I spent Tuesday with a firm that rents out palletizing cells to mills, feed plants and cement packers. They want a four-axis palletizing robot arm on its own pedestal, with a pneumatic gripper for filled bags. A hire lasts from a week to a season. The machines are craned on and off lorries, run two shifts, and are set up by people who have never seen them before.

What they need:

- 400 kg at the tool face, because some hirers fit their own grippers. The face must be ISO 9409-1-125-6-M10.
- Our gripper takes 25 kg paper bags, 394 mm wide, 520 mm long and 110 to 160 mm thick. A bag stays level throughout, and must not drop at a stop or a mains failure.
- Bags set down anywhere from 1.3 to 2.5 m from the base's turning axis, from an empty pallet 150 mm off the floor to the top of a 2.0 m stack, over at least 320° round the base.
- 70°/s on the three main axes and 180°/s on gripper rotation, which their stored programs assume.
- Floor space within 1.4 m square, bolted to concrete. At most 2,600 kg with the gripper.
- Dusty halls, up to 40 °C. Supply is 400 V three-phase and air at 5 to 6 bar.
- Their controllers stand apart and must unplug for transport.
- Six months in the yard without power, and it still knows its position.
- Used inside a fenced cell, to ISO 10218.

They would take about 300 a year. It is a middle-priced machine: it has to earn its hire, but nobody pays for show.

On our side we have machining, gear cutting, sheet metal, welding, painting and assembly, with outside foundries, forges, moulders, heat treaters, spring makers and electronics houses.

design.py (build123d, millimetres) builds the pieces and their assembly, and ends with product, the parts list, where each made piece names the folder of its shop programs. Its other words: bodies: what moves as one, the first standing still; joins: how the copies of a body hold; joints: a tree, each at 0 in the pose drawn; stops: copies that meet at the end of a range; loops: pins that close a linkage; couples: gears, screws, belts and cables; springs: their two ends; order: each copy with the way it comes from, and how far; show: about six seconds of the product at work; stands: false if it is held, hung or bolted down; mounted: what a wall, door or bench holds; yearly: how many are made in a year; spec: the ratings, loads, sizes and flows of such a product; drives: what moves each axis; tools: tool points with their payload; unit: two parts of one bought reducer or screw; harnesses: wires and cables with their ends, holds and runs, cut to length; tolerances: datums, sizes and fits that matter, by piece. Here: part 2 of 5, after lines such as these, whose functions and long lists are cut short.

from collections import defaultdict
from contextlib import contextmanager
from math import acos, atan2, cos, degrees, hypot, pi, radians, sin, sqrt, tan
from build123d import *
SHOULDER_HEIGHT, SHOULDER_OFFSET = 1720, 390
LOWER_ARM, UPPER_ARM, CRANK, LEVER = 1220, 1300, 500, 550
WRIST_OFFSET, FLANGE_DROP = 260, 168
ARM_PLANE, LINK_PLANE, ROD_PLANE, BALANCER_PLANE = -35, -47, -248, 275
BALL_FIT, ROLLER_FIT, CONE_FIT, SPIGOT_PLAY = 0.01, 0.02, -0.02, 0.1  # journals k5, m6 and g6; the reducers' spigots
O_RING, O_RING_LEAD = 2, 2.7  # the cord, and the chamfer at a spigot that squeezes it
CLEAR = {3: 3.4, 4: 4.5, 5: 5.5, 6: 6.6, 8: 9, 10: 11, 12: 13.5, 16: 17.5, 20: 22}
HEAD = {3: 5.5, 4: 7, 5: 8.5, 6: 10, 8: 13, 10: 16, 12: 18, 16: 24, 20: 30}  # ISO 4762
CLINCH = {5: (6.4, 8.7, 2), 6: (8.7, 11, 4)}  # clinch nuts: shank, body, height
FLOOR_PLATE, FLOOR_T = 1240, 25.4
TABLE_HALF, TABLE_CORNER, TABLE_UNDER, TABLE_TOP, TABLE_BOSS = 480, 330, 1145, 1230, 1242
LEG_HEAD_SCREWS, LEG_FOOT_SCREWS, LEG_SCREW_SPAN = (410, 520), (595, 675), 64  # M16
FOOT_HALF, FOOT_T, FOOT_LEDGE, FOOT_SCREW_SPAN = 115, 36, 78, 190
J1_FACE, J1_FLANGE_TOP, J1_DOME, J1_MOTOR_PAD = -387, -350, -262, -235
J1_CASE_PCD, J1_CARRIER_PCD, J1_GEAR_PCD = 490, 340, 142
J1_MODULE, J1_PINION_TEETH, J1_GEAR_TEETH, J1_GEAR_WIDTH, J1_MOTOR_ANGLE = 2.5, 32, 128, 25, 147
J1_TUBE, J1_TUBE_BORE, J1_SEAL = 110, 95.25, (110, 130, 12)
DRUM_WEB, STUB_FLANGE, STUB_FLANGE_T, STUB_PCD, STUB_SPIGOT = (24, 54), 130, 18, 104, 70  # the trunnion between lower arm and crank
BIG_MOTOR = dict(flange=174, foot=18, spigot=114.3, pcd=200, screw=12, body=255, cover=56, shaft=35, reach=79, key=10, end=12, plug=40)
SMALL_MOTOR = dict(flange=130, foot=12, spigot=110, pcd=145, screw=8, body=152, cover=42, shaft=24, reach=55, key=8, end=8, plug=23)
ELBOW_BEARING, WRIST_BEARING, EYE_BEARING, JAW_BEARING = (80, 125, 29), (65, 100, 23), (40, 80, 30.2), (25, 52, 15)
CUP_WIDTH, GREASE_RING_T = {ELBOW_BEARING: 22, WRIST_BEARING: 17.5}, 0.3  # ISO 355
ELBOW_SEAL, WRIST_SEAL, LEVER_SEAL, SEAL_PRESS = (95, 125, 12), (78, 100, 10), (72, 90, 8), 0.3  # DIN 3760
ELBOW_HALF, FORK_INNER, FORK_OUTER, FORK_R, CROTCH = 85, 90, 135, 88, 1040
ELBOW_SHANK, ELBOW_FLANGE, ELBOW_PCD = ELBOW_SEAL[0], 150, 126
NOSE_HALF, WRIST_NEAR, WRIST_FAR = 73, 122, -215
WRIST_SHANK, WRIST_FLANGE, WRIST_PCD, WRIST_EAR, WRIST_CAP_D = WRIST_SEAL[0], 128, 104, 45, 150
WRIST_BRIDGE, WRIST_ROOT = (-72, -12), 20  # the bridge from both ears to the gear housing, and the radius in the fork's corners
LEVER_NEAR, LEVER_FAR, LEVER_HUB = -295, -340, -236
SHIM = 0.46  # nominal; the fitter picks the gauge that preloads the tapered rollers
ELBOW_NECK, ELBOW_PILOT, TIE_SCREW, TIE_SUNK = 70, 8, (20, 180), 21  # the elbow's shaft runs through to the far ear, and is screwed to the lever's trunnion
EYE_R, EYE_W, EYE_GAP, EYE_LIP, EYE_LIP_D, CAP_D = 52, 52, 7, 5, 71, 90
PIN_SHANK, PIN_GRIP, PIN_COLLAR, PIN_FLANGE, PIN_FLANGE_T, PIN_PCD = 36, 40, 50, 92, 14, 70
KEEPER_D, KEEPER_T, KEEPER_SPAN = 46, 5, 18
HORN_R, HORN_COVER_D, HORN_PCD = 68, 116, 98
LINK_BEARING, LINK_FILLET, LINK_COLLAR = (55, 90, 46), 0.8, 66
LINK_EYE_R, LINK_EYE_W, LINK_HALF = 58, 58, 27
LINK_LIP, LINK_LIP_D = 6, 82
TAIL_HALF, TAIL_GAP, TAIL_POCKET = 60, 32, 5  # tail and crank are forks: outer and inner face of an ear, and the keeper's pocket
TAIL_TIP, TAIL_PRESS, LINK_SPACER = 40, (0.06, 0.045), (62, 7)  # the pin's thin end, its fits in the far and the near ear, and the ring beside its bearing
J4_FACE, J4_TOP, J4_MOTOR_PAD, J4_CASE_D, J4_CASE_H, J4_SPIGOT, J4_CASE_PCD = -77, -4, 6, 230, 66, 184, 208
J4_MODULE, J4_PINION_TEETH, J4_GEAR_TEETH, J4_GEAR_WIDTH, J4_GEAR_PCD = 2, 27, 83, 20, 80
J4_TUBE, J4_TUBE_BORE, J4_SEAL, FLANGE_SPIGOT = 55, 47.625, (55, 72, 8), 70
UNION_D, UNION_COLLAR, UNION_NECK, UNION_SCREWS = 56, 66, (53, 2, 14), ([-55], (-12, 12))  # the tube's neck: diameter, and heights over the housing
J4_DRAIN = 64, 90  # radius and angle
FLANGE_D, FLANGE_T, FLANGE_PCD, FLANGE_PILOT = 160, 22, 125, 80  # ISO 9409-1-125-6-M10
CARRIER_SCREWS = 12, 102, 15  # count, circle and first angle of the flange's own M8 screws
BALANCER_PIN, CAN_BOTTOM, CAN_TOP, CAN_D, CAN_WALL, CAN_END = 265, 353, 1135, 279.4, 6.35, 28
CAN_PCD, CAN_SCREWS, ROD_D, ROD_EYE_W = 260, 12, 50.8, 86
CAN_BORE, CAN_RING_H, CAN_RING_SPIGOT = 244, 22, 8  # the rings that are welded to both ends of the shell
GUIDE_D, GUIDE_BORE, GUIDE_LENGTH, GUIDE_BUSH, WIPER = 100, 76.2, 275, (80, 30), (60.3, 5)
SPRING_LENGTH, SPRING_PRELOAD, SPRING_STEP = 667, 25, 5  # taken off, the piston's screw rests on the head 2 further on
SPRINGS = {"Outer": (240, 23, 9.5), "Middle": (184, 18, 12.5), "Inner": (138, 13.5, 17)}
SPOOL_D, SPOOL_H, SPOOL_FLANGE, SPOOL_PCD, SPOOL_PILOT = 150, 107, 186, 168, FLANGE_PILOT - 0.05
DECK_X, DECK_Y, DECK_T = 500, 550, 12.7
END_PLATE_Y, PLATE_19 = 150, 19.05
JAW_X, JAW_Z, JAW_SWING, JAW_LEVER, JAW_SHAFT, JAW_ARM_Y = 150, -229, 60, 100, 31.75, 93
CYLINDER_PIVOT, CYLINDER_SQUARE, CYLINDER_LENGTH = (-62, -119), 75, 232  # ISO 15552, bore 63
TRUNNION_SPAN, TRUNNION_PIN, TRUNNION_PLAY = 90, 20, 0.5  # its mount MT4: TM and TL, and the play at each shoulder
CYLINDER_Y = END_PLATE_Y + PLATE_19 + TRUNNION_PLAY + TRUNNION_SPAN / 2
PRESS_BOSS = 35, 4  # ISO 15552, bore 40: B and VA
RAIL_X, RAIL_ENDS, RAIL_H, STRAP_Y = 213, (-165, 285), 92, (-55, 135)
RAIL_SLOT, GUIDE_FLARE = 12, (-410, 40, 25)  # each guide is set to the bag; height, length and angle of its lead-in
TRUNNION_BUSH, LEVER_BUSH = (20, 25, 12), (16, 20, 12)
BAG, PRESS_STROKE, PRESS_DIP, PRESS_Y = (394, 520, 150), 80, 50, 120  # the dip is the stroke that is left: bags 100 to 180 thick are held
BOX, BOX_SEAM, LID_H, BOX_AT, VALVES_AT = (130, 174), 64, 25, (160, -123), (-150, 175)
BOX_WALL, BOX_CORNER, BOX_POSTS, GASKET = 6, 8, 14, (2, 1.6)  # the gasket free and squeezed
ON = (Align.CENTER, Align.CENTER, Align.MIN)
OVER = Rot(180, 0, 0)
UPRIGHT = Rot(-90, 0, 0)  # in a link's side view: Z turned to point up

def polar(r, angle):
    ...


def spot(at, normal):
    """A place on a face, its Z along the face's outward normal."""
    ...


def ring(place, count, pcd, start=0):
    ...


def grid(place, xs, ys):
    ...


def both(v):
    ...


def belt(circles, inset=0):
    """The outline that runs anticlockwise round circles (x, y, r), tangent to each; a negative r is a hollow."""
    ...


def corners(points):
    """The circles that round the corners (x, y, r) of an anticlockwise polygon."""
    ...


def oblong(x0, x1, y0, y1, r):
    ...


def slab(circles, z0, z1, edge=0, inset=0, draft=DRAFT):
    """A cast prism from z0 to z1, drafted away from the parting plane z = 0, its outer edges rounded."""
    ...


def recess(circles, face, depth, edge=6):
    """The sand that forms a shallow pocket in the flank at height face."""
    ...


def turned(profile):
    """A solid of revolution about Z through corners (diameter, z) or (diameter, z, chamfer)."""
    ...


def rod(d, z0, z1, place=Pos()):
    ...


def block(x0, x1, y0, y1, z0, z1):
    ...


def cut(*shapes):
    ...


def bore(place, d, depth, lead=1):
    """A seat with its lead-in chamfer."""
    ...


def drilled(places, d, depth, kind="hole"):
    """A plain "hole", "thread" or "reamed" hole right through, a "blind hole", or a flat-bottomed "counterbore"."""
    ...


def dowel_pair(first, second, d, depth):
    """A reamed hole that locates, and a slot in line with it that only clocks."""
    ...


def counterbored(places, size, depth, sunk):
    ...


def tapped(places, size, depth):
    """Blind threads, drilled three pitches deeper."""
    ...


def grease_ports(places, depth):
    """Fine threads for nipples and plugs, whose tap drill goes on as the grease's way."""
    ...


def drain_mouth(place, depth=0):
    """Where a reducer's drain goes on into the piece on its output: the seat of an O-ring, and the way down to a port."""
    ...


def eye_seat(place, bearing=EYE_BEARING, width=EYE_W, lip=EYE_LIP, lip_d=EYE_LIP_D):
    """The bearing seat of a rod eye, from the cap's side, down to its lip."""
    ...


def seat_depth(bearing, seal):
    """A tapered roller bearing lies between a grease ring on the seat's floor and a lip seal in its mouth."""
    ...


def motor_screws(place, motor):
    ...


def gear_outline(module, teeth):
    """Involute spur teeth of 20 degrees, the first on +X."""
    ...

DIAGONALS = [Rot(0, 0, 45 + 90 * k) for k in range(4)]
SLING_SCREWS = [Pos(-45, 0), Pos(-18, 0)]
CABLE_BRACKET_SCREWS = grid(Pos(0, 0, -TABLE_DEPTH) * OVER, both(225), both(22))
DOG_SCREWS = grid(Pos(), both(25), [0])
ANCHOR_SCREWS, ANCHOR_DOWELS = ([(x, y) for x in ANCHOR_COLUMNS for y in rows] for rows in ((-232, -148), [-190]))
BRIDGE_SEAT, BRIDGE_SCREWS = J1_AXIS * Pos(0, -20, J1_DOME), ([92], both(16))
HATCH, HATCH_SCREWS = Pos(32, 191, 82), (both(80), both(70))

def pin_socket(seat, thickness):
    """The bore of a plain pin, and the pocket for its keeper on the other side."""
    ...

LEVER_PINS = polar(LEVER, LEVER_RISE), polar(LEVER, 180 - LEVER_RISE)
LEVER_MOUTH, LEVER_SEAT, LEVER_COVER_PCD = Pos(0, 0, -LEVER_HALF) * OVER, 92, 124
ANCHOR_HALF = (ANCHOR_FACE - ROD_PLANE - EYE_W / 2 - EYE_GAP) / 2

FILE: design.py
ANCHOR_SEAT, ANCHOR_CLIP = Pos(*LEVER_PINS[1], -ANCHOR_HALF) * OVER, Pos(-330, -210, -ANCHOR_HALF) * Rot(0, 0, 90) * OVER


def anchor_body(stock=0):
    with BuildPart() as part:
        add(slab([(-382, -232, 28), (-278, -232, 28), (-278, -135, 28), (*LEVER_PINS[1], 50)], *both(ANCHOR_HALF - 2), 6))
        cut(*(recess([(-366, -55, 48), (-458, 165, 34)], face, 11) for face in both(ANCHOR_HALF - 2)))
        add(slab(oblong(-402, -258, -252, -124, 18), *both(ANCHOR_HALF + stock)))
        add(slab([(*LEVER_PINS[1], 38)], *both(ANCHOR_HALF + stock)))
    return part.part


def make_anchor():
    with BuildPart() as part:
        add(anchor_body())
        pin_socket(ANCHOR_SEAT, 2 * ANCHOR_HALF)
        drilled([Pos(x, y, ANCHOR_HALF) for x, y in ANCHOR_SCREWS], CLEAR[16], 2 * ANCHOR_HALF)
        dowel_pair(*(Pos(x, y, ANCHOR_HALF) for x, y in ANCHOR_DOWELS), 16, 2 * ANCHOR_HALF)
        tapped([ANCHOR_CLIP], 6, 12)
    return part.part


# ---- Wrist: origin on its pivot, X forward, Y up
J4_AXIS = Pos(WRIST_OFFSET, 0) * UPRIGHT
J4_CENTRES = J4_MODULE * (J4_PINION_TEETH + J4_GEAR_TEETH) / 2
J4_MOTOR = J4_AXIS * Pos(0, -J4_CENTRES, J4_MOTOR_PAD)
WRIST_SOLE = J4_AXIS * Pos(0, 0, J4_FACE) * OVER
WRIST_GAP = ARM_PLANE - NOSE_HALF - 5, ARM_PLANE + NOSE_HALF + 5
WRIST_SEATS = Pos(0, 0, WRIST_GAP[1] + WRIST_EAR), Pos(0, 0, WRIST_GAP[0] - WRIST_EAR) * OVER
HORN_FACE = Pos(*LEVER_PINS[0], WRIST_FAR + EYE_W)
HORN = [(0, 0, 76), (232, -46, 24), (*LEVER_PINS[0], HORN_R - 4)]
HORN_WINDOW = corners([(125, 8, 14), (255, 8, 25), (400, 195, 16), (345, 215, 16), (125, 95, 14)])
STRUT = Pos(262, -58) * Rot(0, 0, 45)  # X up the horn's front edge
HORN_CLIP, STRUT_CLIP = Pos(110, 6, WRIST_FAR + 6) * Rot(0, 0, 110) * OVER, STRUT * Pos(200, 22, -107) * UPRIGHT * Rot(0, 0, -90)
WRIST_NIPPLE, WRIST_VENT, J4_ROOF = (205, -36), J4_AXIS * Pos(58, -15, J4_TOP), -24
WRIST_GAUGE = Rot(0, 0, 48) * spot((88, 0, 88), (1, 0, 0))
WRIST_TOP, SOCKET_PLATE_FEET = J4_AXIS * Pos(0, 0, J4_TOP), ((-45, -5), [86])


def wrist_body(stock=0):
    cheek = corners([(0, -76, 10), (200, -70, 10), (200, J4_TOP - 4, 10), (110, J4_TOP - 4, 30), (40, 55, 10), (0, 55, 10)])
    flange = belt(corners([(10, 20, 8), (75, 20, 8), (318, 150, 8), (318, 200, 8), (10, 200, 8)])) - belt([(125, 128, 28), (235, 152, 17)])
    with BuildPart() as part:
        add([slab([(0, 0, 82)], WRIST_FAR + 4 - stock, WRIST_NEAR + stock), slab(cheek, 62, 100, 4), slab(oblong(0, 220, *WRIST_BRIDGE, 10), WRIST_FAR + 14, 70)])
        add([J4_AXIS * turned([(0, J4_FACE - stock), (234, J4_FACE - stock), (234, J4_FACE + 3), (246, J4_FACE + 3, 4), (246, J4_TOP, 4), (0, J4_TOP)]),  # gear housing
             J4_MOTOR * turned([(0, -80), (116, -80, 10), (116, -12), (0, -12)]),  # pinion lobe
             J4_MOTOR * Pos(0, 0, -22) * Solid.extrude(belt(oblong(-66, 66, -66, 66, 14)), (0, 0, 22 + stock)),
             slab([(*WRIST_NIPPLE, 15)], 0, 150, 3), slab(oblong(178, 190, -68, -12, 5), 90, 118, 3),  # grease boss and rib
             rod(24, -12, 0, WRIST_GAUGE), *(rod(14, J4_FACE + 7, top, J4_AXIS * Pos(*polar(119, angle))) for angle, top in ((-55, -20), (-22, -45))),  # gauge boss, and beads on the housing
             slab(HORN, WRIST_FAR + 6, WRIST_FAR + 38, 6) - slab(HORN_WINDOW, -260, -150),
             slab([(*LEVER_PINS[0], HORN_R)], WRIST_FAR - stock, HORN_FACE.position.Z + 8) - rod(200, stock, 20, HORN_FACE),
             STRUT * UPRIGHT * Solid.extrude(flange, (0, 0, 22)) - rod(88, -2, 90, WRIST_TOP)])
    return part.part


def wrist_room():
    """The fork's gap, the gear room and the cored bores."""
    with BuildPart() as part:
        add([slab(corners([(-130, -125, 30), (112, -125, 30), (112, -2, 20), (160, 130, 30), (-130, 130, 30)]), *WRIST_GAP, WRIST_ROOT),
             rod(J4_SPIGOT - 8, J4_FACE - 35, J4_ROOF - 4, J4_AXIS), rod(56, -66, 30, J4_MOTOR), rod(J4_TUBE - 3, -40, 30, J4_AXIS),
             slab([(0, 0, 36)], -250, 155), slab([(0, 0, 63)], WRIST_SEATS[0].position.Z + 4, 155), slab([(0, 0, 63)], -250, WRIST_SEATS[1].position.Z - 4),
             slab([(*LEVER_PINS[0], 32)], -250, -140)])
    return part.part


def make_wrist():
    with BuildPart() as part:
        add(wrist_body())
        cut(wrist_room())
        bore(Pos(0, 0, WRIST_NEAR), WRIST_FLANGE + 6, WRIST_NEAR - WRIST_SEATS[0].position.Z)
        bore(Pos(0, 0, WRIST_FAR + 4) * OVER, WRIST_FLANGE + 6, WRIST_SEATS[1].position.Z - WRIST_FAR - 4)
        for seat in WRIST_SEATS:
            bore(seat, WRIST_SHANK, WRIST_EAR + 1)
            tapped(ring(seat, 6, WRIST_PCD), 10, 24)
        eye_seat(HORN_FACE)
        tapped([*ring(HORN_FACE, 8, HORN_PCD), HORN_CLIP, STRUT_CLIP], 6, 12)
        tapped([WRIST_GAUGE], 8, 10)  # for the mastering gauge
        bore(WRIST_SOLE, J4_SPIGOT, J4_ROOF - J4_FACE, O_RING_LEAD)
        tapped(ring(WRIST_SOLE, 8, J4_CASE_PCD, 22.5), 10, 27)
        bore(J4_MOTOR, SMALL_MOTOR["spigot"], 7, O_RING_LEAD)
        drilled([J4_MOTOR], 64, 71, "counterbore")
        tapped(motor_screws(J4_MOTOR, SMALL_MOTOR), 8, 15)
        bore(WRIST_TOP, J4_SEAL[1], J4_SEAL[2])
        drilled([WRIST_TOP], J4_TUBE + 5, 30)
        tapped(grid(WRIST_TOP, *SOCKET_PLATE_FEET) + grid(WRIST_TOP, *UNION_SCREWS), 6, 13)
        grease_ports([Pos(*WRIST_NIPPLE, 150)], 83)
        grease_ports([WRIST_VENT], J4_TOP - J4_ROOF + 4)  # lets the air out at the first filling
    return part.part


# ---- Balancer head and rod eye: origin on their pivots, Y up
HEAD_SOLE = Pos(0, CAN_TOP - CAN_END - LOWER_ARM) * UPRIGHT
CAN_SPIGOT, HEAD_GATE = CAN_BORE - 0.3, CAN_D / 2 - 0.5
ROD_SOCKET, ROD_SUNK = Pos(0, 80) * UPRIGHT, 12
ROD_LOCK = Pos(0, ROD_SOCKET.position.Y - ROD_SUNK / 2, -ROD_EYE_W / 2) * OVER


def balancer_head_body(stock=0):
    sole = HEAD_SOLE.position.Y
    with BuildPart() as part:
        add([rod(CAN_D, -3 * stock, 40, HEAD_SOLE), rod(CAN_SPIGOT, -12, 20, HEAD_SOLE)])
        add(slab(oblong(-170, 170, sole - 8, sole + CAN_END, 8), -150, 150, draft=1.1), mode=Mode.INTERSECT)
        add([slab([(0, 0, 56), (-55, sole + 18, 12), (55, sole + 18, 12)], *both(EYE_W / 2 - 2), 5), slab([(0, 0, 50)], *both(EYE_W / 2 + stock))])
        cut(*(recess(oblong(-44, 44, sole + 32, -53, 12), face, 13, 5) for face in both(EYE_W / 2 - 2)))
    return part.part


def make_balancer_head():
    with BuildPart() as part:
        add(balancer_head_body())
        split(bisect_by=Plane.XY.offset(HEAD_GATE), keep=Keep.BOTTOM)
        eye_seat(Pos(0, 0, EYE_W / 2))
        counterbored(ring(HEAD_SOLE * Pos(0, 0, CAN_END), CAN_SCREWS, CAN_PCD, 15), 8, CAN_END, 11)
        tapped([spot((60.3, -34, 0), (1, 0, 0))], 6, 9)  # for a lifting eye
    return part.part


def rod_eye_body(stock=0):
    with BuildPart() as part:
        add(slab([(0, 0, 56), (26, 72, 12), (-26, 72, 12)], *both(ROD_EYE_W / 2 + stock)))
    return part.part


def make_rod_eye():
    with BuildPart() as part:
        add(rod_eye_body())
        cut(ROD_SOCKET * block(-60, 60, -60, 60, 0, 10))
        bore(Pos(0, 0, -ROD_EYE_W / 2) * OVER, EYE_BEARING[1], ROD_EYE_W - EYE_LIP)
        drilled([Pos(0, 0, ROD_EYE_W / 2)], EYE_LIP_D, EYE_LIP)
        drilled([ROD_SOCKET], ROD_D + 0.2, ROD_SUNK, "counterbore")
        drilled([ROD_SOCKET], 20, 42, "thread")
        drilled([ROD_LOCK], 6, 18, "thread")
    return part.part


# ======== Turned pieces ========
# ---- Pins, keepers and caps of the rod eyes: z = 0 is the face that carries the pin
EYE_START, LINK_START, STUB_START = EYE_GAP + EYE_LIP, -LINK_BEARING[2] / 2, STUB_FLANGE_T + 4
KEEPER_SCREWS, LEVER_KEEPER_SCREWS = (grid(Pos(), [0], both(span / 2)) for span in (KEEPER_SPAN, 48))


def journal(z, start, rows=1):
    """Collar and k5 journal for an eye's bearing, as corners of a profile; it ends 0.2 short, so that the keeper clamps."""
    end = z + start + rows * EYE_BEARING[2] - 0.2
    return [(PIN_COLLAR, z), (PIN_COLLAR, z + start, 0.5), (EYE_BEARING[0] + BALL_FIT, z + start), (EYE_BEARING[0] + BALL_FIT, end, 1), (0, end)]


def keeper_holes(end, pattern=KEEPER_SCREWS):
    tapped([end * screw for screw in pattern], 6, 14)


def make_plain_pin():
    tip = journal(0, EYE_START)
    with BuildPart() as part:
        add(turned([(0, 0.2 - PIN_GRIP), (PIN_SHANK - 0.03, 0.2 - PIN_GRIP, 1), (PIN_SHANK - 0.03, 0), *tip]))
        keeper_holes(Pos(0, 0, tip[-1][1]))
        keeper_holes(Pos(0, 0, 0.2 - PIN_GRIP) * OVER)
    return part.part


def roller_pin(shank, start, length, tip=()):
    """A shank that goes on as collar and m6 journal, with a fillet between them."""
    d = LINK_BEARING[0] + ROLLER_FIT
    profile = [*shank, (shank[-1][0], start, 0.5), (d, start), (d, start + length, 1), *tip]
    with BuildPart() as part:
        add(turned([*profile, (0, profile[-1][1])]))
        fillet(part.edges().sort_by_distance((0, d / 2, start))[0], LINK_FILLET)
        keeper_holes(Pos(0, 0, profile[-1][1]))
    return part.part


def make_tail_pin():
    """It lies in both ears of its fork: 40 kN press on their bores with 11 and 20 MPa, and 87 kN with 24 and 44."""
    length, tip = LINK_BEARING[2] + LINK_SPACER[1] - 0.5, TAIL_TIP + TAIL_PRESS[1]
    with BuildPart() as part:
        add(roller_pin([(0, -TAIL_HALF), (LINK_COLLAR + TAIL_PRESS[0], -TAIL_HALF, 1)], LINK_START, length, [(tip, LINK_START + length), (tip, TAIL_HALF - TAIL_POCKET - 0.2, 1)]))
        tapped([Pos(0, 0, -TAIL_HALF) * OVER], 16, 24)  # for a puller
    return part.part


def make_shoulder_trunnion():
    spigot = STUB_SPIGOT - 0.02
    with BuildPart() as part:
        add(roller_pin([(0, -20), (spigot, -20, 1), (spigot, 0), (STUB_FLANGE, 0, 1), (STUB_FLANGE, STUB_FLANGE_T, 1), (LINK_COLLAR, STUB_FLANGE_T)], STUB_START, LINK_BEARING[2] - 0.2))
        counterbored(ring(Pos(0, 0, STUB_FLANGE_T), 6, STUB_PCD), 10, STUB_FLANGE_T, 10.5)
    return part.part


def flanged_pin(tip):
    spigot = EYE_BEARING[0] - 0.03
    with BuildPart() as part:
        add(turned([(0, -30), (spigot, -30, 1), (spigot, -PIN_FLANGE_T), (PIN_FLANGE, -PIN_FLANGE_T, 1), (PIN_FLANGE, 0, 1), *tip]))
        counterbored(ring(Pos(), 6, PIN_PCD), 8, PIN_FLANGE_T, 8.5)
        keeper_holes(Pos(0, 0, tip[-1][1]))
    return part.part


def make_lever_pin():
    return flanged_pin(journal(0, EYE_START))


ROD_EYE_RING = ROD_EYE_W - EYE_LIP - 2 * EYE_BEARING[2]


def make_balancer_pin():
    return flanged_pin(journal(0, EYE_GAP + ROD_EYE_RING, 2))


def keeper(profile, pattern=KEEPER_SCREWS):
    with BuildPart() as part:
        add(turned(profile))
        drilled([Pos(0, 0, profile[-1][1]) * screw for screw in pattern], CLEAR[6], profile[-1][1])
    return part.part


def make_keeper():
    return keeper([(0, 0), (KEEPER_D, 0, 0.5), (KEEPER_D, KEEPER_T, 0.5), (0, KEEPER_T)])


def make_lever_keeper():
    return keeper([(0, 0), (LEVER_SEAL[0], 0, 0.5), (LEVER_SEAL[0], 8, 0.5), (0, 8)], LEVER_KEEPER_SCREWS)


def make_link_keeper():
    return keeper([(0, 0), (LINK_COLLAR, 0, 0.5), (LINK_COLLAR, KEEPER_T, 0.5), (0, KEEPER_T)])


def make_balancer_keeper():
    return keeper([(0, 0), (KEEPER_D, 0, 0.5), (KEEPER_D, EYE_LIP + 2), (76, EYE_LIP + 2, 0.5), (76, 13, 1), (0, 13)])


def cap_profile(spigot, depth, hollow, d, thickness, roof=-2):
    return [(0, roof), (hollow, roof), (hollow, -depth, 0.5), (spigot, -depth, 1), (spigot, 0), (d, 0, 0.5), (d, thickness, 1.5), (0, thickness)]


def solid(profile):
    with BuildPart() as part:
        add(turned(profile))
    return part.part


def sleeve(inside, outside, length, edge=0.5):
    return solid([(inside, 0, edge), (outside, 0, edge), (outside, length, edge), (inside, length, edge)])


CAP_DEPTH = EYE_W - EYE_LIP - EYE_BEARING[2]


def make_eye_cap():
    return solid(cap_profile(EYE_BEARING[1] + 0.09, CAP_DEPTH, EYE_LIP_D, CAP_D, 4))


def make_link_ring():
    return sleeve(LINK_LIP_D, LINK_BEARING[1] + 0.09, LINK_EYE_W - LINK_LIP - LINK_BEARING[2])


def make_link_spacer():
    return sleeve(LINK_BEARING[0] + 0.2, *LINK_SPACER)


def make_wrist_cap():
    return solid(cap_profile(WRIST_FLANGE + 6.09, 10, WRIST_FLANGE - 4, WRIST_CAP_D, 8))


def make_horn_cover():
    with BuildPart() as part:
        add(turned([*cap_profile(EYE_BEARING[1] - 0.08, CAP_DEPTH, EYE_LIP_D, HORN_COVER_D, 8)[:-1], (50, 8, 1), (50, 4), (0, 4)]))
        counterbored(ring(Pos(0, 0, 8), 8, HORN_PCD), 6, 8, 5)
    return part.part


LEVER_SPACER, LEVER_NIPPLE = 30, Pos(0, 25, 8)


def make_lever_cover():
    with BuildPart() as part:
        add(turned(cap_profile(WRIST_BEARING[1] - 0.08, LEVER_SEAT - LEVER_SPACER - 2 * WRIST_BEARING[2], 89, 146, 8, roof=2)))
        drilled(ring(Pos(0, 0, 8), 4, LEVER_COVER_PCD), CLEAR[8], 8)
        drilled([LEVER_NIPPLE], 6, 6, "thread")
    return part.part


def make_lever_sleeve():
    """Between the cones of the face-to-face pair; its length is lapped to set the preload."""
    return sleeve(WRIST_BEARING[0] + 0.2, 76, LEVER_SPACER)


def make_rod_eye_ring():
    return sleeve(63.5, EYE_BEARING[1] + 0.09, ROD_EYE_RING, 1)


# ---- Trunnions: z = 0 is the face of the ear
# The cones slide on their seats, and each flange has two jacking threads: a trunnion comes out and leaves cone and seal where they are.
ELBOW_REACH = FORK_OUTER - ELBOW_HALF + seat_depth(ELBOW_BEARING, ELBOW_SEAL) - ELBOW_BEARING[2] - GREASE_RING_T  # from the ear's face to the cone
WRIST_REACH = WRIST_EAR + 5 + seat_depth(WRIST_BEARING, WRIST_SEAL) - WRIST_BEARING[2] - GREASE_RING_T
ELBOW_LAND, WRIST_LAND = ELBOW_SHANK - 0.04, WRIST_SHANK - 0.04  # in the ear, and under the seal's lip
HUB_H, HUB_SUNK = 88, 70
BALANCER_SEAT = BALANCER_PLANE - EYE_W / 2 - EYE_GAP - ARM_PLANE - FORK_OUTER
LEVER_START = ARM_PLANE - FORK_OUTER - LEVER_FAR - LEVER_SEAT
LEVER_END = LEVER_START + LEVER_SPACER + 2 * WRIST_BEARING[2]


def make_balancer_trunnion():
    """The elbow's shaft: it lies in both ears, which so take the balancer's overhung pull in their own planes."""
    tip, seat, neck, end = journal(BALANCER_SEAT, EYE_START), ELBOW_BEARING[0] + CONE_FIT, ELBOW_NECK + CONE_FIT, ELBOW_PILOT - 2 * FORK_OUTER
    step = ELBOW_REACH + 1 - 2 * FORK_OUTER
    with BuildPart() as part:
        add(turned([(0, end), (neck, end, 1), (neck, step), (seat, step, 1), (seat, -ELBOW_REACH), (ELBOW_LAND, -ELBOW_REACH, 1), (ELBOW_LAND, 0),
                    (ELBOW_FLANGE, 0, 1), (ELBOW_FLANGE, HUB_H, 1), (100, HUB_H), (60, BALANCER_SEAT), *tip]))
        counterbored(ring(Pos(0, 0, HUB_H), 8, ELBOW_PCD, 22.5), 12, HUB_H, HUB_SUNK)
        drilled(ring(Pos(0, 0, HUB_H), 2, ELBOW_PCD), 14, HUB_SUNK, "counterbore")
        drilled(ring(OVER, 2, ELBOW_PCD), 12, HUB_H - HUB_SUNK + 5, "thread")
        tapped([Pos(0, 0, end) * OVER], TIE_SCREW[0], 44)
        keeper_holes(Pos(0, 0, tip[-1][1]))
    return part.part


def make_elbow_sleeve():
    """Carries the shaft in the far ear and pushes the far cone, by as much as the shim behind it is thick."""
    length = ELBOW_REACH - ELBOW_PILOT - SHIM
    with BuildPart() as part:
        add(turned([(ELBOW_NECK, 0, 0.5), (ELBOW_LAND, 0, 0.5), (ELBOW_LAND, length, 1), (ELBOW_NECK, length, 0.5)]))
        tapped(ring(OVER, 2, (ELBOW_NECK + ELBOW_SHANK) / 2), 6, 12)  # for a puller
    return part.part


def make_elbow_shim():
    with BuildPart() as part:
        Cylinder(ELBOW_SHANK / 2 - 0.5, SHIM, align=ON)
        drilled([Pos(0, 0, SHIM)], ELBOW_NECK + 0.5, SHIM)
    return part.part


def make_lever_trunnion():
    seat, end, flange = WRIST_BEARING[0] + ROLLER_FIT, LEVER_END - 0.2, HUB_H - HUB_SUNK
    with BuildPart() as part:
        add(turned([(0, -ELBOW_PILOT), (ELBOW_LAND, -ELBOW_PILOT, 1), (ELBOW_LAND, 0), (ELBOW_FLANGE, 0, 1), (ELBOW_FLANGE, flange, 1), (98, flange), (98, LEVER_START - 15, 2),
                    (LEVER_SEAL[0], LEVER_START - 15), (LEVER_SEAL[0], LEVER_START, 1), (seat, LEVER_START), (seat, end, 1), (0, end)]))
        drilled(ring(Pos(0, 0, flange), 8, ELBOW_PCD, 22.5), CLEAR[12], flange)
        drilled(ring(Pos(0, 0, flange), 2, ELBOW_PCD), 12, flange, "thread")
        counterbored([Pos(0, 0, end)], TIE_SCREW[0], end + ELBOW_PILOT, TIE_SUNK)
        keeper_holes(Pos(0, 0, end), LEVER_KEEPER_SCREWS)
    return part.part

def make_wrist_trunnion():
    seat, cone = WRIST_BEARING[0] + CONE_FIT, -WRIST_REACH - SHIM
    end = cone - WRIST_BEARING[2]
    with BuildPart() as part:  # hollow for the cables
        add(turned([(48, end, 4), (seat, end, 1), (seat, cone), (WRIST_LAND, cone, 1), (WRIST_LAND, 0), (WRIST_FLANGE, 0, 1), (WRIST_FLANGE, 20, 1), (48, 20, 8)]))
        counterbored(ring(Pos(0, 0, 20), 6, WRIST_PCD), 10, 20, 11)
        drilled(ring(Pos(0, 0, 20), 2, WRIST_PCD, 90), 10, 20, "thread")
    return part.part


def make_wrist_shim():
    """Lies under the trunnion's flange; the jacking screws pass it."""
    top = Pos(0, 0, SHIM)
    with BuildPart() as part:
        Cylinder(WRIST_FLANGE / 2, SHIM, align=ON)
        drilled([top], WRIST_SHANK + 0.5, SHIM)
        drilled(ring(top, 6, WRIST_PCD) + ring(top, 2, WRIST_PCD, 90), CLEAR[10], SHIM)
    return part.part


# ---- Spur stages of J1 and J4
SHAFT_SHOULDER, GEAR_PILOT = 9, 5
J1_SLEEVE, J4_SLEEVE = (120, 160), (60, 96)


def keyway_top(motor):
    return motor["shaft"] / 2 + 3.3  # DIN 6885


def pinion_length(motor):
    return motor["reach"] - SHAFT_SHOULDER + 0.5


def pinion(module, teeth, width, motor):
    with BuildPart() as part:
        extrude(gear_outline(module, teeth), width + 2, dir=(0, 0, 1))
        add(rod(motor["shaft"] + 18, 0, pinion_length(motor)))
        cut(turned([(0, 0), (motor["shaft"] + 1, 0), (motor["shaft"], 0.5), (motor["shaft"], pinion_length(motor) - 1), (motor["shaft"] + 2, pinion_length(motor)), (0, pinion_length(motor))]))
        cut(block(0, keyway_top(motor), *both(motor["key"] / 2), 0, 100))
    return part.part


def centre_gear(module, teeth, width, hub, pcd, screw):
    with BuildPart() as part:
        extrude(gear_outline(module, teeth), width, dir=(0, 0, 1))
        cut(turned([(0, 0), (hub[1] + 1, 0), (hub[1], 0.5), (hub[1], GEAR_PILOT), (hub[0], GEAR_PILOT), (hub[0], width), (0, width)]))
        counterbored(ring(Pos(0, 0, width), 6, pcd), screw, width, screw + 1)
    return part.part


def make_j1_pinion():
    return pinion(J1_MODULE, J1_PINION_TEETH, J1_GEAR_WIDTH, BIG_MOTOR)


def make_j4_pinion():
    return pinion(J4_MODULE, J4_PINION_TEETH, J4_GEAR_WIDTH, SMALL_MOTOR)


def make_j1_gear():
    return centre_gear(J1_MODULE, J1_GEAR_TEETH, J1_GEAR_WIDTH, J1_SLEEVE, J1_GEAR_PCD, 8)


def make_j4_gear():
    return centre_gear(J4_MODULE, J4_GEAR_TEETH, J4_GEAR_WIDTH, J4_SLEEVE, J4_GEAR_PCD, 6)


def cable_tube(inside, outside, seat, above, length):
    return solid([(inside, 0, 1.5), (outside + 0.08, 0, 1), (outside + 0.08, seat), *above, (above[-1][0], length, 1), (inside, length, 1.5)])


def make_j1_tube():
    """Its collar stops on the table, and carries the O-ring that seals the reducer's bore."""
    collar = J1_SLEEVE[0] - 0.2
    return cable_tube(J1_TUBE_BORE, J1_TUBE, 30, [(collar, 30), (collar, 38, 1), (J1_TUBE, 38)], SHOULDER_HEIGHT + J1_DOME - 1 - TABLE_BOSS + 30)


def make_j4_tube():
    """The union's collar slides onto its neck, which is thinner than the seal's land: the lip passes the marks of the set screws."""
    (neck, foot, end), top = UNION_NECK, FLANGE_DROP - 11 + J4_TOP
    return cable_tube(J4_TUBE_BORE, J4_TUBE, 18, [(J4_TUBE, 19), (J4_TUBE, top - 1), (neck, top + foot)], top + end)


# ---- Tool flange and the gripper's spool: z = 0 is the flange's face
FLANGE_DOWEL, DOWEL_DEPTH = Pos(*polar(FLANGE_PCD / 2, 30)), 12
FLANGE_MOUTH, FLANGE_PORT = Pos(*polar(*J4_DRAIN), FLANGE_T), Rot(0, 0, J4_DRAIN[1]) * spot((FLANGE_D / 2, 0, FLANGE_T / 2), (1, 0, 0))
SPOOL_WINDOW = [spot((0, -SPOOL_D / 2, z), (0, -1, 0)) for z in (-36, -74)]


def make_tool_flange():
    with BuildPart() as part:
        add(turned([(FLANGE_PILOT, 0, 1), (FLANGE_D, 0, 1), (FLANGE_D, FLANGE_T, 1), (FLANGE_SPIGOT - 0.04, FLANGE_T), (FLANGE_SPIGOT - 0.04, FLANGE_T + 7, 0.5), (J4_TUBE, FLANGE_T + 7, 0.5),
                    (J4_TUBE, 11), (50, 11), (50, 8), (FLANGE_PILOT, 8)]))
        counterbored(ring(OVER, *CARRIER_SCREWS), 8, FLANGE_T, 9)
        drilled(ring(OVER, 6, FLANGE_PCD), 10, FLANGE_T, "thread")
        drilled([FLANGE_DOWEL * OVER], 10, FLANGE_T, "reamed")
        drain_mouth(FLANGE_MOUTH, 13)
        grease_ports([FLANGE_PORT], FLANGE_D / 2 - J4_DRAIN[0])
    return part.part


def make_spool():
    foot = Pos(0, 0, -SPOOL_H) * OVER
    with BuildPart() as part:
        add(turned([(98, -SPOOL_H, 1), (SPOOL_FLANGE, -SPOOL_H, 1), (SPOOL_FLANGE, 14 - SPOOL_H, 1), (SPOOL_D, 14 - SPOOL_H), (SPOOL_D, 0, 1), (SPOOL_PILOT, 0),
                    (SPOOL_PILOT, 6, 1), (64, 6, 2), (64, -14), (98, -14)]))
        drilled(ring(foot, 6, FLANGE_PCD), HEAD[10] + 2, 55, "counterbore")
        drilled(ring(Pos(), 6, FLANGE_PCD), CLEAR[10], SPOOL_H - 55)
        drilled(ring(foot, 8, SPOOL_PCD, 22.5), CLEAR[8], 14)
        dowel_pair(*ring(foot, 2, SPOOL_PCD), 8, 14)
        drilled([FLANGE_DOWEL], 10, DOWEL_DEPTH, "reamed")
        cut(FLANGE_DOWEL * Pos(0, 0, -DOWEL_DEPTH) * turned([(0, -2.3), (9.8, -0.5), (9.8, 0), (0, 0)]))
        extrude(Plane.XZ.offset(40) * belt([(0, end.position.Z, 15) for end in SPOOL_WINDOW]), 40, dir=(0, -1, 0), mode=Mode.SUBTRACT)
    return part.part


# ---- Balancer
CAN_LENGTH, SPRING_SEAT, PISTON_T, PISTON_SUNK = CAN_TOP - CAN_BOTTOM - 2 * CAN_END, 4, 25, 12
GUIDE_FOOT, BUSH_D, BUSH_T, BUSH_PCD, BUSH_NIPPLE = 12, 62, 8, 88, Pos(0, 35)
PISTON_AT = CAN_BOTTOM + CAN_END + SPRING_SEAT + SPRING_LENGTH
ROD_FOOT = BALANCER_PIN + ROD_SOCKET.position.Y - ROD_SUNK
ROD_LENGTH, ROD_FLATS = PISTON_AT - PISTON_SUNK - ROD_FOOT, (46, 20)


def spring_seats(z, way):
    """A step for each spring, which centres it by its inside, as corners of a profile from the outside in."""
    pilots = [outside - 2 * wire - 3 for outside, wire, _ in SPRINGS.values()]
    return [corner for k, d in enumerate(pilots) for corner in ((d, z + way * k * SPRING_STEP), (d, z + way * (k + 1) * SPRING_STEP, 1))]


def fitted_length(spring):
    return SPRING_LENGTH - 2 * SPRING_STEP * list(SPRINGS).index(spring)


def make_can():
    with BuildPart() as part:
        with BuildSketch():
            Circle(CAN_D / 2)
            Circle(CAN_D / 2 - CAN_WALL, mode=Mode.SUBTRACT)
        extrude(amount=CAN_LENGTH - 2 * CAN_RING_H)
    return part.part


def make_can_ring():
    spigot, top = CAN_D - 2 * CAN_WALL - 0.7, CAN_RING_H + CAN_RING_SPIGOT
    with BuildPart() as part:  # its seam is dressed flush
        add(turned([(CAN_BORE, 0, 1), (CAN_D, 0, 0.5), (CAN_D, CAN_RING_H), (spigot, CAN_RING_H), (spigot, top, 1), (CAN_BORE, top, 3)]))
        tapped(ring(OVER, CAN_SCREWS, CAN_PCD, 15), 8, 20)
    return part.part


def make_can_cover():
    under, steps = Pos(0, 0, -CAN_END) * OVER, spring_seats(SPRING_SEAT, 1)
    bush_seat, thickness = under * Pos(0, 0, -BUSH_T), CAN_END - BUSH_T + GUIDE_FOOT
    with BuildPart() as part:
        add(turned([(106, -CAN_END, 0.5), (284, -CAN_END, 1.5), (284, 0, 1), (CAN_SPIGOT, 0), (CAN_SPIGOT, SPRING_SEAT, 1), *steps, (GUIDE_D + 0.06, steps[-1][1], 0.5),
                    (GUIDE_D + 0.06, GUIDE_FOOT), (BUSH_D, GUIDE_FOOT, 0.5), (BUSH_D, BUSH_T - CAN_END, 0.5), (106, BUSH_T - CAN_END)]))
        counterbored(ring(under, CAN_SCREWS, CAN_PCD, 15), 8, CAN_END, 6)
        drilled(ring(bush_seat, 6, BUSH_PCD), CLEAR[6], thickness)
        drilled([bush_seat * BUSH_NIPPLE], 4, thickness)
    return part.part


def make_rod_bush():
    under = Pos(0, 0, -BUSH_T) * OVER
    with BuildPart() as part:  # its bore is the running fit on the ground rod
        add(turned([(ROD_D + 0.1, WIPER[1] - BUSH_T, 1), (WIPER[0], WIPER[1] - BUSH_T), (WIPER[0], -BUSH_T, 0.3), (104, -BUSH_T, 0.5), (104, 0, 0.5), (BUSH_D - 0.04, 0),
                    (BUSH_D - 0.04, 30, 1), (ROD_D + 0.1, 30, 1)]))
        drilled(ring(under, 6, BUSH_PCD), CLEAR[6], BUSH_T)
        drilled([under * BUSH_NIPPLE], 6, BUSH_T, "thread")
    return part.part


def make_guide_tube():
    """Holds the rod's second bush 280 from the first, and the grease for both."""
    floor = GUIDE_LENGTH - GUIDE_BUSH[1]
    with BuildPart() as part:
        add(turned([(GUIDE_BORE, 0, 0.5), (GUIDE_D, 0, 1), (GUIDE_D, GUIDE_LENGTH, 3), (GUIDE_BUSH[0], GUIDE_LENGTH, 0.5), (GUIDE_BUSH[0], floor), (GUIDE_BORE, floor)]))
        tapped(ring(OVER, 6, BUSH_PCD), 6, 18)
    return part.part


def make_guide_ring():
    return sleeve(ROD_D + 0.25, GUIDE_BUSH[0] + 0.09, GUIDE_BUSH[1], 1)


def make_piston():
    steps = spring_seats(0, -1)[:-1]
    boss = -PISTON_SUNK - 8
    with BuildPart() as part:  # it runs clear of the shell
        add(turned([(ROD_D + 0.2, boss, 1), (steps[-1][0], boss, 3), *steps[::-1], (SPRINGS["Outer"][0], 0, 1), (SPRINGS["Outer"][0], 14, 1), (70, 14), (70, PISTON_T, 1),
                    (CLEAR[20], PISTON_T), (CLEAR[20], -PISTON_SUNK), (ROD_D + 0.2, -PISTON_SUNK)]))
    return part.part


def make_balancer_rod():
    with BuildPart() as part:
        Cylinder(ROD_D / 2, ROD_LENGTH, align=ON)
        cut(*(Rot(0, 0, turn) * block(-20, 20, ROD_FLATS[0] / 2, ROD_D, ROD_LENGTH - ROD_FLATS[1], ROD_LENGTH) for turn in (0, 180)))  # for a spanner
        tapped([OVER, Pos(0, 0, ROD_LENGTH)], 20, 42)
    return part.part


# ======== Sheet and plate ========
def strip(line, width, t, r=None):
    """Bent sheet, width across Y. Its underside follows the corners (x, z); the metal lies to the left of that line."""
    r, under = r or t, [Vector(p) for p in line]
    runs = [(b - a).normalized() for a, b in zip(under, under[1:])]
    lefts = [Vector(-v.Y, v.X) for v in runs]
    upper = [p + (a + b) * (t / (1 + a.dot(b))) for p, a, b in zip(under, lefts[:1] + lefts, lefts + lefts[-1:])]
    with BuildSketch() as section:
        Polygon(*under, *reversed(upper), align=None)
        for low, high, a, b in zip(under[1:], upper[1:], runs, runs[1:]):
            for point, radius in zip((low, high), (r + t, r) if a.cross(b).Z > 0 else (r, r + t)):
                fillet(section.vertices().sort_by_distance(point)[0], radius)
    return Solid.extrude(Plane.XZ.offset(width / 2) * section.sketch.face(), (0, width, 0))


def tray(length, width, height, t):
    """A floor with four flanges bent up, which nearly meet at the corners."""
    with BuildPart() as part:
        for turn, a, b in ((0, length / 2, width / 2), (90, width / 2, length / 2)):
            add(Rot(0, 0, turn) * strip([(-a, height), (-a, 0), (a, 0), (a, height)], 2 * b - 6 * t, t))
            add([Rot(0, 0, turn + side) * block(a - t, a, *both(b - t - 0.4), 3 * t, height) for side in (0, 180)])
    return part.part


def plate(circles, t):
    extrude(belt(circles), t, dir=(0, 0, 1))


def window(circles, t):
    extrude(belt(circles), t, dir=(0, 0, 1), mode=Mode.SUBTRACT)


# ---- Cabinet and connector panel in the pedestal
SHEET_1, SHEET_3, SHEET_5 = 1.21, 3.04, 4.76
CABINET, CABINET_AT, CABINET_RIM, GUIDE_DROP, GUIDE_HOLE = (760, 290, 660), (20, 40), 28, 112, 120  # its place is the middle of its front
CABINET_X = CABINET[0] / 2 - 17
CABINET_ROWS, CABINET_DEPTHS, HOOD_LIP, HOOD_COLUMNS = (45, 165, 235, 630), (55, 235), 610, (-177, 93)
TRUNK_D, ARM_BUNDLE_D, BRANCH_D, CLIP_REACH = 35, 19, 17, 13
TRUNK_X, PANEL_H = -115, 200
EARTH_STUDS = [Pos(-280, y) * Rot(0, 0, turn) for y, turn in ((245, 0), (200, 160), (155, 170), (110, -90))]  # one for each bonding wire
CABINET_CLIP, CABLE_ENTRY, ENTRY_SCREWS, ENTRY_T = (TRUNK_X - TRUNK_D / 2 - CLIP_REACH, 315), (TRUNK_X, 50), (both(42), both(20)), 14
BOARD, BOARD_SCREWS, BOX_SCREWS = (100, 130), (both(44), both(59)), [both(size / 2 - BOX_CORNER) for size in BOX]
BATTERY_AT, BATTERY_WINDOW, BATTERY_HATCH, BATTERY_SCREWS = (-283, 470), (86, 140), (100, 230), (both(40), both(105))
# Heavy-duty sockets to EN 175301-801, sizes 24B and 32B: place on the panel, flange, screw spacing, cut-out, screw
POWER_SOCKET = dict(at=Pos(-TRUNK_X, 45, SHEET_5), flange=(140, 43), holes=(130, 32), window=(112, 36), screw=4)
SIGNAL_SOCKET = dict(at=Pos(75 - TRUNK_X, 135, SHEET_5), flange=(124, 82), holes=(110, 65), window=(86, 72), screw=5)
PANEL_TOOL, PANEL_AIR, INSERT_DEPTH = Pos(-TRUNK_X - 105, 125, SHEET_5), Pos(-TRUNK_X - 105, 45, SHEET_5), 16
# The power socket's frame holds six modules: one for each motor's U, V, W and PE, and between two of these one for both their brakes
MODULE_PITCH, MODULE_COUNT, MODULE_SEAM, CONTACT_SUNK = 14.65, 6, 0.4, 3
# Han CC and Han E modules: slots in the frame, places of the contacts, diameters of cavity and pin, and a motor contact's rating
MOTOR_MODULE = dict(slots=(0, 2, 3, 5), contacts=((-3, -10.5), (3, -3.5), (-3, 3.5), (3, 10.5)), cavity=6.5, pin=4, amps=40, mm2=6)
BRAKE_MODULE = dict(slots=(1, 4), contacts=[(x, y) for x in (-3.2, 3.2) for y in (-8, 0, 8)], cavity=4.8, pin=2.5)
SCREENED, POWER_PITCH, ENCODER_PITCH, CLAMP_T = {"Main": 12.6, "Wrist": 10, "Encoder": 6.8}, 27, 17, 0.8  # the cables' diameters and spacing, and their clamps' band
SCREEN_SHELF, SCREEN_ROW, SCREEN_UPRIGHT = Pos(-TRUNK_X, 24) * UPRIGHT, 95, 82


def cabinet_front(x, z):
    return Pos(x, -SHEET_3, z) * Rot(90, 0, 0)


def socket_screws(place, socket):
    return grid(place, *(both(span / 2) for span in socket["holes"]))


def centred(sizes, r):
    return oblong(*both(sizes[0] / 2), *both(sizes[1] / 2), r)


FLOOR_ANCHORS = [p for k in range(4) for p in grid(Pos(0, 0, FLOOR_T) * Rot(0, 0, 90 * k), [FLOOR_PLATE / 2 - 45], both(370))]


def make_floor_plate():
    top, half = Pos(0, 0, FLOOR_T), FLOOR_PLATE / 2
    with BuildPart() as part:
        plate(oblong(*both(half), *both(half), 80), FLOOR_T)
        window(oblong(-290, 290, -500, -130, 50), FLOOR_T)
        drilled(FLOOR_ANCHORS, CLEAR[20], FLOOR_T)
        drilled([p for turn in DIAGONALS for p in grid(top * turn, LEG_FOOT_SCREWS, both(FOOT_SCREW_SPAN / 2))], 16, FLOOR_T, "thread")
        drilled(grid(top * Pos(*CABINET_AT), both(CABINET_X), CABINET_DEPTHS), 5, FLOOR_T, "thread")
        tapped([top * Pos(*CABINET_AT) * stud for stud in EARTH_STUDS], 8, 14)
    return part.part


SIDE_NUTS = [*([spot((z - CABINET[2] / 2, s * CABINET[1] / 2, 17), (0, s, 0)) for z in CABINET_ROWS] for s in both(1)),
             [spot((CABINET[2] / 2, y - CABINET[1] / 2, 17), (1, 0, 0)) for y in CABINET_DEPTHS]]


def make_cabinet_side():
    """X up the cabinet, Y from front to back, flanges toward +Z."""
    height, depth = CABINET[2], CABINET[1]
    with BuildPart() as part:
        add(tray(height, depth, CABINET_RIM, SHEET_3))
        drilled(sum(SIDE_NUTS, []), CLINCH[5][0], SHEET_3)
        drilled([spot((-height / 2, y - depth / 2, 17), (-1, 0, 0)) for y in CABINET_DEPTHS], CLEAR[5], SHEET_3)
    return part.part


LIP_COLUMNS = *both(CABINET_X), *HOOD_COLUMNS
HOOD_SCREWS = [cabinet_front(x, CABINET_ROWS[-1]) * Pos(0, 0, SHEET_3) for x in LIP_COLUMNS], grid(Pos(0, 0, CABINET[2] + SHEET_3), both(CABINET_X), CABINET_DEPTHS)


def make_cabinet_hood():
    width, depth, height = CABINET
    with BuildPart() as part:
        add(Rot(0, 0, 90) * strip([(-SHEET_3, HOOD_LIP), (-SHEET_3, height), (depth, height)], width, SHEET_3))
        drilled(sum(HOOD_SCREWS, []), 6, SHEET_3)
    return part.part


def make_cabinet_front():
    face = Pos(0, 0, SHEET_3)
    with BuildPart() as part:
        plate(oblong(*both(CABINET[0] / 2), 1, CABINET[2] - 5, 4), SHEET_3)
        drilled(grid(face, both(CABINET_X), CABINET_ROWS), 6, SHEET_3)
        drilled(grid(face, HOOD_COLUMNS, CABINET_ROWS[-1:]) + grid(face * Pos(*CABLE_ENTRY), *ENTRY_SCREWS) + grid(face * Pos(*BATTERY_AT), *BATTERY_SCREWS), CLINCH[5][0], SHEET_3)
        drilled([face * Pos(*CABLE_ENTRY)], TRUNK_D + 15, SHEET_3)
        drilled([face * Pos(*CABINET_CLIP)], CLINCH[6][0], SHEET_3)
        drilled(grid(face * Pos(*BATTERY_AT), *BOX_SCREWS), CLEAR[5], SHEET_3)
        cut(Pos(*BATTERY_AT) * prism(centred(BATTERY_WINDOW, 8), 0, SHEET_3))
    return part.part


def make_battery_hatch():
    """Opens only the battery case: the cells are changed from outside, with the controller on and the cabinet shut."""
    with BuildPart() as part:
        plate(centred(BATTERY_HATCH, 6), SHEET_3)
        drilled(grid(Pos(0, 0, SHEET_3), *BATTERY_SCREWS), 6, SHEET_3)
    return part.part


def make_cabinet_back():
    with BuildPart() as part:
        plate(oblong(*both(CABINET[0] / 2), PANEL_H + 0.5, CABINET[2], 2), SHEET_3)
        drilled(grid(Pos(0, 0, SHEET_3), both(CABINET_X), CABINET_ROWS[2:]), 6, SHEET_3)
    return part.part


def screen_eye(kind):
    return Pos(SCREENED[kind] / 2 + 5, 0, SCREENED[kind] / 2 + CLAMP_T) * UPRIGHT


SHELF_SCREWS = [spot((x, SHEET_3, -14), (0, 1, 0)) for x in both(40)]
SCREEN_CLAMPS = [*((kind, Pos(POWER_PITCH * (k - 1.5) - screen_eye(kind).position.X, SCREEN_ROW, SHEET_3)) for k, kind in enumerate(("Main", "Main", "Main", "Wrist"))),
                 *(("Encoder", Location(Plane((SCREEN_UPRIGHT - SHEET_3, SCREEN_ROW, 74 + ENCODER_PITCH * k), x_dir=(0, 0, 1), z_dir=(-1, 0, 0)))) for k in range(4))]


def make_screen_bracket():
    """Behind the connector panel, Y inward: the motor cables' screens are clamped to its shelf, the encoder cables' to its upright."""
    with BuildPart() as part:
        add(Rot(0, 0, 90) * strip([(SHEET_3, -22), (SHEET_3, 0), (SCREEN_ROW + 15, 0)], 126, SHEET_3))
        add(Pos(0, SCREEN_ROW - 5) * strip([(40, 0), (SCREEN_UPRIGHT, 0), (SCREEN_UPRIGHT, 142)], 40, SHEET_3))
        drilled(SHELF_SCREWS, CLEAR[5], SHEET_3)
        drilled([place for _, place in SCREEN_CLAMPS], 4, SHEET_3, "thread")
    return part.part


def make_connector_panel():
    """The lower strip of the cabinet's back: every terminal lies inside the closed cabinet."""
    with BuildPart() as part:
        plate(oblong(*both(CABINET[0] / 2), 1, PANEL_H, 2), SHEET_5)
        drilled(grid(Pos(0, 0, SHEET_5), both(CABINET_X), CABINET_ROWS[:2]), 6, SHEET_5)
        for socket in (POWER_SOCKET, SIGNAL_SOCKET):
            cut(socket["at"] * prism(centred(socket["window"], 2), -SHEET_5, 0))
            drilled(socket_screws(socket["at"], socket), socket["screw"], SHEET_5, "thread")
        drilled([PANEL_TOOL, PANEL_AIR], 16, SHEET_5, "fine thread")
        drilled([SCREEN_SHELF * screw * Pos(0, 0, -SHEET_3) for screw in SHELF_SCREWS], 5, SHEET_5, "thread")
    return part.part


def make_sling_guide():
    """Keeps a crane's sling, which passes under the table, from sliding; it carries no weight."""
    with BuildPart() as part:
        add(strip([(-65, 0), (38, 0), (38, 105), (-5, 105)], 40, 6.35, 8))
        drilled([Pos(0, 0, 6.35) * screw for screw in SLING_SCREWS], CLEAR[12], 6.35)
    return part.part


def make_lashing_angle():
    with BuildPart() as part:
        add(Rot(0, 0, 90) * strip([(-20, 0), (40, 0), (40, 48)], 84, 6.35, 8))
        drilled([Pos(0, 0, 6.35) * screw for screw in DOG_SCREWS], CLEAR[12], 6.35)
    return part.part


def make_cable_guide():
    """Hangs under the table; +Z points down."""
    with BuildPart() as part:
        add(strip([(-245, 0), (-135, 0), (-100, GUIDE_DROP), (100, GUIDE_DROP), (135, 0), (245, 0)], 150, SHEET_5))
        drilled([Pos(p.position.X, p.position.Y, SHEET_5) for p in CABLE_BRACKET_SCREWS], 10, SHEET_5)
        drilled([Pos(0, 0, GUIDE_DROP + SHEET_5)], GUIDE_HOLE, SHEET_5)
    return part.part


BRIDGE_CLIP = Location(Plane((TRUNK_D / 2 + 3, 20 - TRUNK_D / 2 - CLIP_REACH, 22), x_dir=(0, 1, 0), z_dir=(-1, 0, 0)))


def make_cable_bridge():
    """On the turret's dome: its upright takes the bundle's clip, its tongue the arm cables' tie."""
    with BuildPart() as part:
        add(strip([(BRIDGE_CLIP.position.X, 32), (BRIDGE_CLIP.position.X, 0), (128, 0), (128, 82), (178, 96)], 56, SHEET_3))
        drilled(grid(Pos(0, 0, SHEET_3), *BRIDGE_SCREWS), CLEAR[8], SHEET_3)
        drilled([BRIDGE_CLIP], CLINCH[6][0], SHEET_3)
    return part.part


def make_elbow_cover():
    with BuildPart() as part:
        plate(oblong(-92, 92, -82, 82, 10), SHEET_1)
        drilled(grid(Pos(0, 0, SHEET_1), *HATCH_SCREWS), CLEAR[6], SHEET_1)
    return part.part


SOCKET_PLATE_Y = 112
TOOL_SOCKET, TOOL_AIR = (spot((x, SOCKET_PLATE_Y - SHEET_5, z), (0, -1, 0)) for x, z in ((-35, 88), (18, 112)))


def make_socket_plate():
    """Stands on the wrist's gear housing, X forward from J4."""
    with BuildPart() as part:
        add(Pos(-22, 0) * Rot(0, 0, 90) * strip([(66, 0), (SOCKET_PLATE_Y, 0), (SOCKET_PLATE_Y, 60)], 76, SHEET_5))
        extrude(Plane.XZ.offset(-SOCKET_PLATE_Y) * belt(corners([(-60, 40, 5), (15, 40, 5), (100, 110, 8), (100, 182, 8), (-60, 182, 8)])), SHEET_5, dir=(0, -1, 0))
        drilled(grid(Pos(0, 0, SHEET_5), *SOCKET_PLATE_FEET), CLEAR[6], SHEET_5)
        drilled([TOOL_SOCKET, TOOL_AIR], 16, SHEET_5, "fine thread")
        drilled([spot((50, SOCKET_PLATE_Y - SHEET_5, 170), (0, -1, 0))], CLEAR[8], SHEET_5)  # for a user's clip
    return part.part


# ======== Gripper ========
HALF_TURNS = Pos(), Rot(0, 0, 180)
FRONT = Rot(90, 0, 0)  # a plate across the bag, its Z toward the front
LENGTHWISE = Location(Plane.YZ)  # a plate along the bag, its Z toward +x
END_PLATE_SCREWS, BRACKET_SCREWS, BRACKET_Y = (-170, -60, 60, 170), (100, 135, 170), CYLINDER_Y + TRUNNION_SPAN / 2 + TRUNNION_PLAY
HANGER_Y, HANGER_W, HANGER_SCREWS, HANGER_BOLTS = (10, 240), 60, (both(17), (-42, -72)), both(13)
HANGER_HOLES = [p for turn in HALF_TURNS for p in grid(Pos(0, 0, DECK_T) * turn, [-RAIL_X - DECK_T - PLATE_19 / 2], [y + bolt for y in HANGER_Y for bolt in HANGER_BOLTS])]
STRAP_T, STRAP_TOP, STRAP_LOW = 6.35, (-32, -58), (-330, -360, -390)
REGULATOR_Y, REGULATOR_Z = (110, 180), -92
PRESS_SCREWS = both(19), both(19)  # ISO 15552, bore 40
VALVE_SCREWS, BOX_FEET = (both(70), (-28, 22)), (both(33), both(70))
HOSE_SLOT, SWITCH_GLANDS = (-200, -100, 60, 110), (both(12), both(70))
DECK_CLIP = Pos(-150, -118) * Rot(0, 0, -90)
KEY_HOLE = 20  # the flange's screws and their key pass through deck and press plate
BRACKET_SPARES = [Pos(x, z, DECK_T) for x, z in ((95, -42), (173, -58), (60, -135))]  # closed threads for a user's sensors


def make_deck():
    top = Pos(0, 0, DECK_T)
    with BuildPart() as part:
        plate(oblong(*both(DECK_X / 2), *both(DECK_Y / 2), 12), DECK_T)
        drilled(ring(top, 8, SPOOL_PCD, 22.5), 8, DECK_T, "thread")
        counterbored([p for turn in HALF_TURNS for p in grid(top * turn, END_PLATE_SCREWS, [-END_PLATE_Y - PLATE_19 / 2])], 8, DECK_T, 8.2)
        drilled(ring(top, 2, SPOOL_PCD), 8, DECK_T, "reamed")
        drilled(ring(top, 6, FLANGE_PCD), KEY_HOLE, DECK_T)
        for hole in HANGER_HOLES:
            window([(*xyz(hole * Pos(x, 0))[:2], CLEAR[8] / 2) for x in (0, RAIL_SLOT)], DECK_T)
        drilled([p for turn in HALF_TURNS for p in grid(top * turn, BRACKET_SCREWS, [-BRACKET_Y - DECK_T / 2]) + grid(top * turn * Pos(0, PRESS_Y), *PRESS_SCREWS)], CLEAR[6], DECK_T)
        drilled(grid(top * Pos(*VALVES_AT), *VALVE_SCREWS) + grid(top * Pos(*BOX_AT), *BOX_FEET), 5, DECK_T, "thread")
        drilled([top * DECK_CLIP], 6, DECK_T, "thread")
        window(oblong(*HOSE_SLOT, 10), DECK_T)
        drilled(grid(top, [0], both(PRESS_Y)), PRESS_BOSS[0] + 1, DECK_T)
        for y in SWITCH_GLANDS[1]:
            window([(BOX_AT[0] + x, BOX_AT[1] + y, 11) for x in SWITCH_GLANDS[0]], DECK_T)
    return part.part


def make_end_plate():
    with BuildPart() as part:
        plate([(191, -DECK_T - 4, 4), (-191, -DECK_T - 4, 4), (-JAW_X, JAW_Z, 44), (-55, -215, -45), (55, -215, -45), (JAW_X, JAW_Z, 44)], PLATE_19)
        window(oblong(10, 140, -125, -50, 25), PLATE_19)
        window(oblong(-175, -100, -115, -42, 15), PLATE_19)
        for x in both(JAW_X):
            bore(Pos(x, JAW_Z) * OVER, *JAW_BEARING[1:], lead=0.5)
            drilled([Pos(x, JAW_Z) * OVER], 45, PLATE_19)
        drilled([Pos(*CYLINDER_PIVOT) * OVER], TRUNNION_BUSH[1], PLATE_19, "reamed")
        tapped([spot((x, -DECK_T, PLATE_19 / 2), (0, 1, 0)) for x in END_PLATE_SCREWS], 8, 20)
    return part.part


def make_cylinder_bracket():
    with BuildPart() as part:
        plate([(191, -DECK_T - 4, 4), (-5, -DECK_T - 4, 4), (*CYLINDER_PIVOT, 23), (70, -140, 25), (185, -92, 10)], DECK_T)
        drilled([Pos(*CYLINDER_PIVOT, DECK_T)], TRUNNION_BUSH[1], DECK_T, "reamed")
        tapped([spot((x, -DECK_T, DECK_T / 2), (0, 1, 0)) for x in BRACKET_SCREWS], 6, 15)
        drilled(BRACKET_SPARES, 6, DECK_T, "thread")
    return part.part


def cross_hole(place, d):
    drilled([place * spot((0, -d / 2, 0), (0, -1, 0))], 8, d, "reamed")


def make_jaw_shaft():
    seat, end = JAW_BEARING[0] + BALL_FIT, END_PLATE_Y + JAW_BEARING[2] + 2
    with BuildPart() as part:
        add(turned([(0, -end), (seat, -end, 1), (seat, -END_PLATE_Y), (JAW_SHAFT, -END_PLATE_Y, 0.5), (JAW_SHAFT, END_PLATE_Y, 0.5), (seat, END_PLATE_Y), (seat, end),
                    (seat - 0.05, end + 1), (seat - 0.05, CYLINDER_Y + 13, 1), (0, CYLINDER_Y + 13)]))
        for z in both(JAW_ARM_Y):
            cross_hole(Pos(0, 0, z) * Rot(0, 0, 90), JAW_SHAFT)
        cross_hole(Pos(0, 0, CYLINDER_Y), seat)
    return part.part


HUB_R, BAR_SCREWS = 27, both(9.5)
LEVER_TIP = polar(JAW_LEVER, 90 - JAW_SWING / 2)
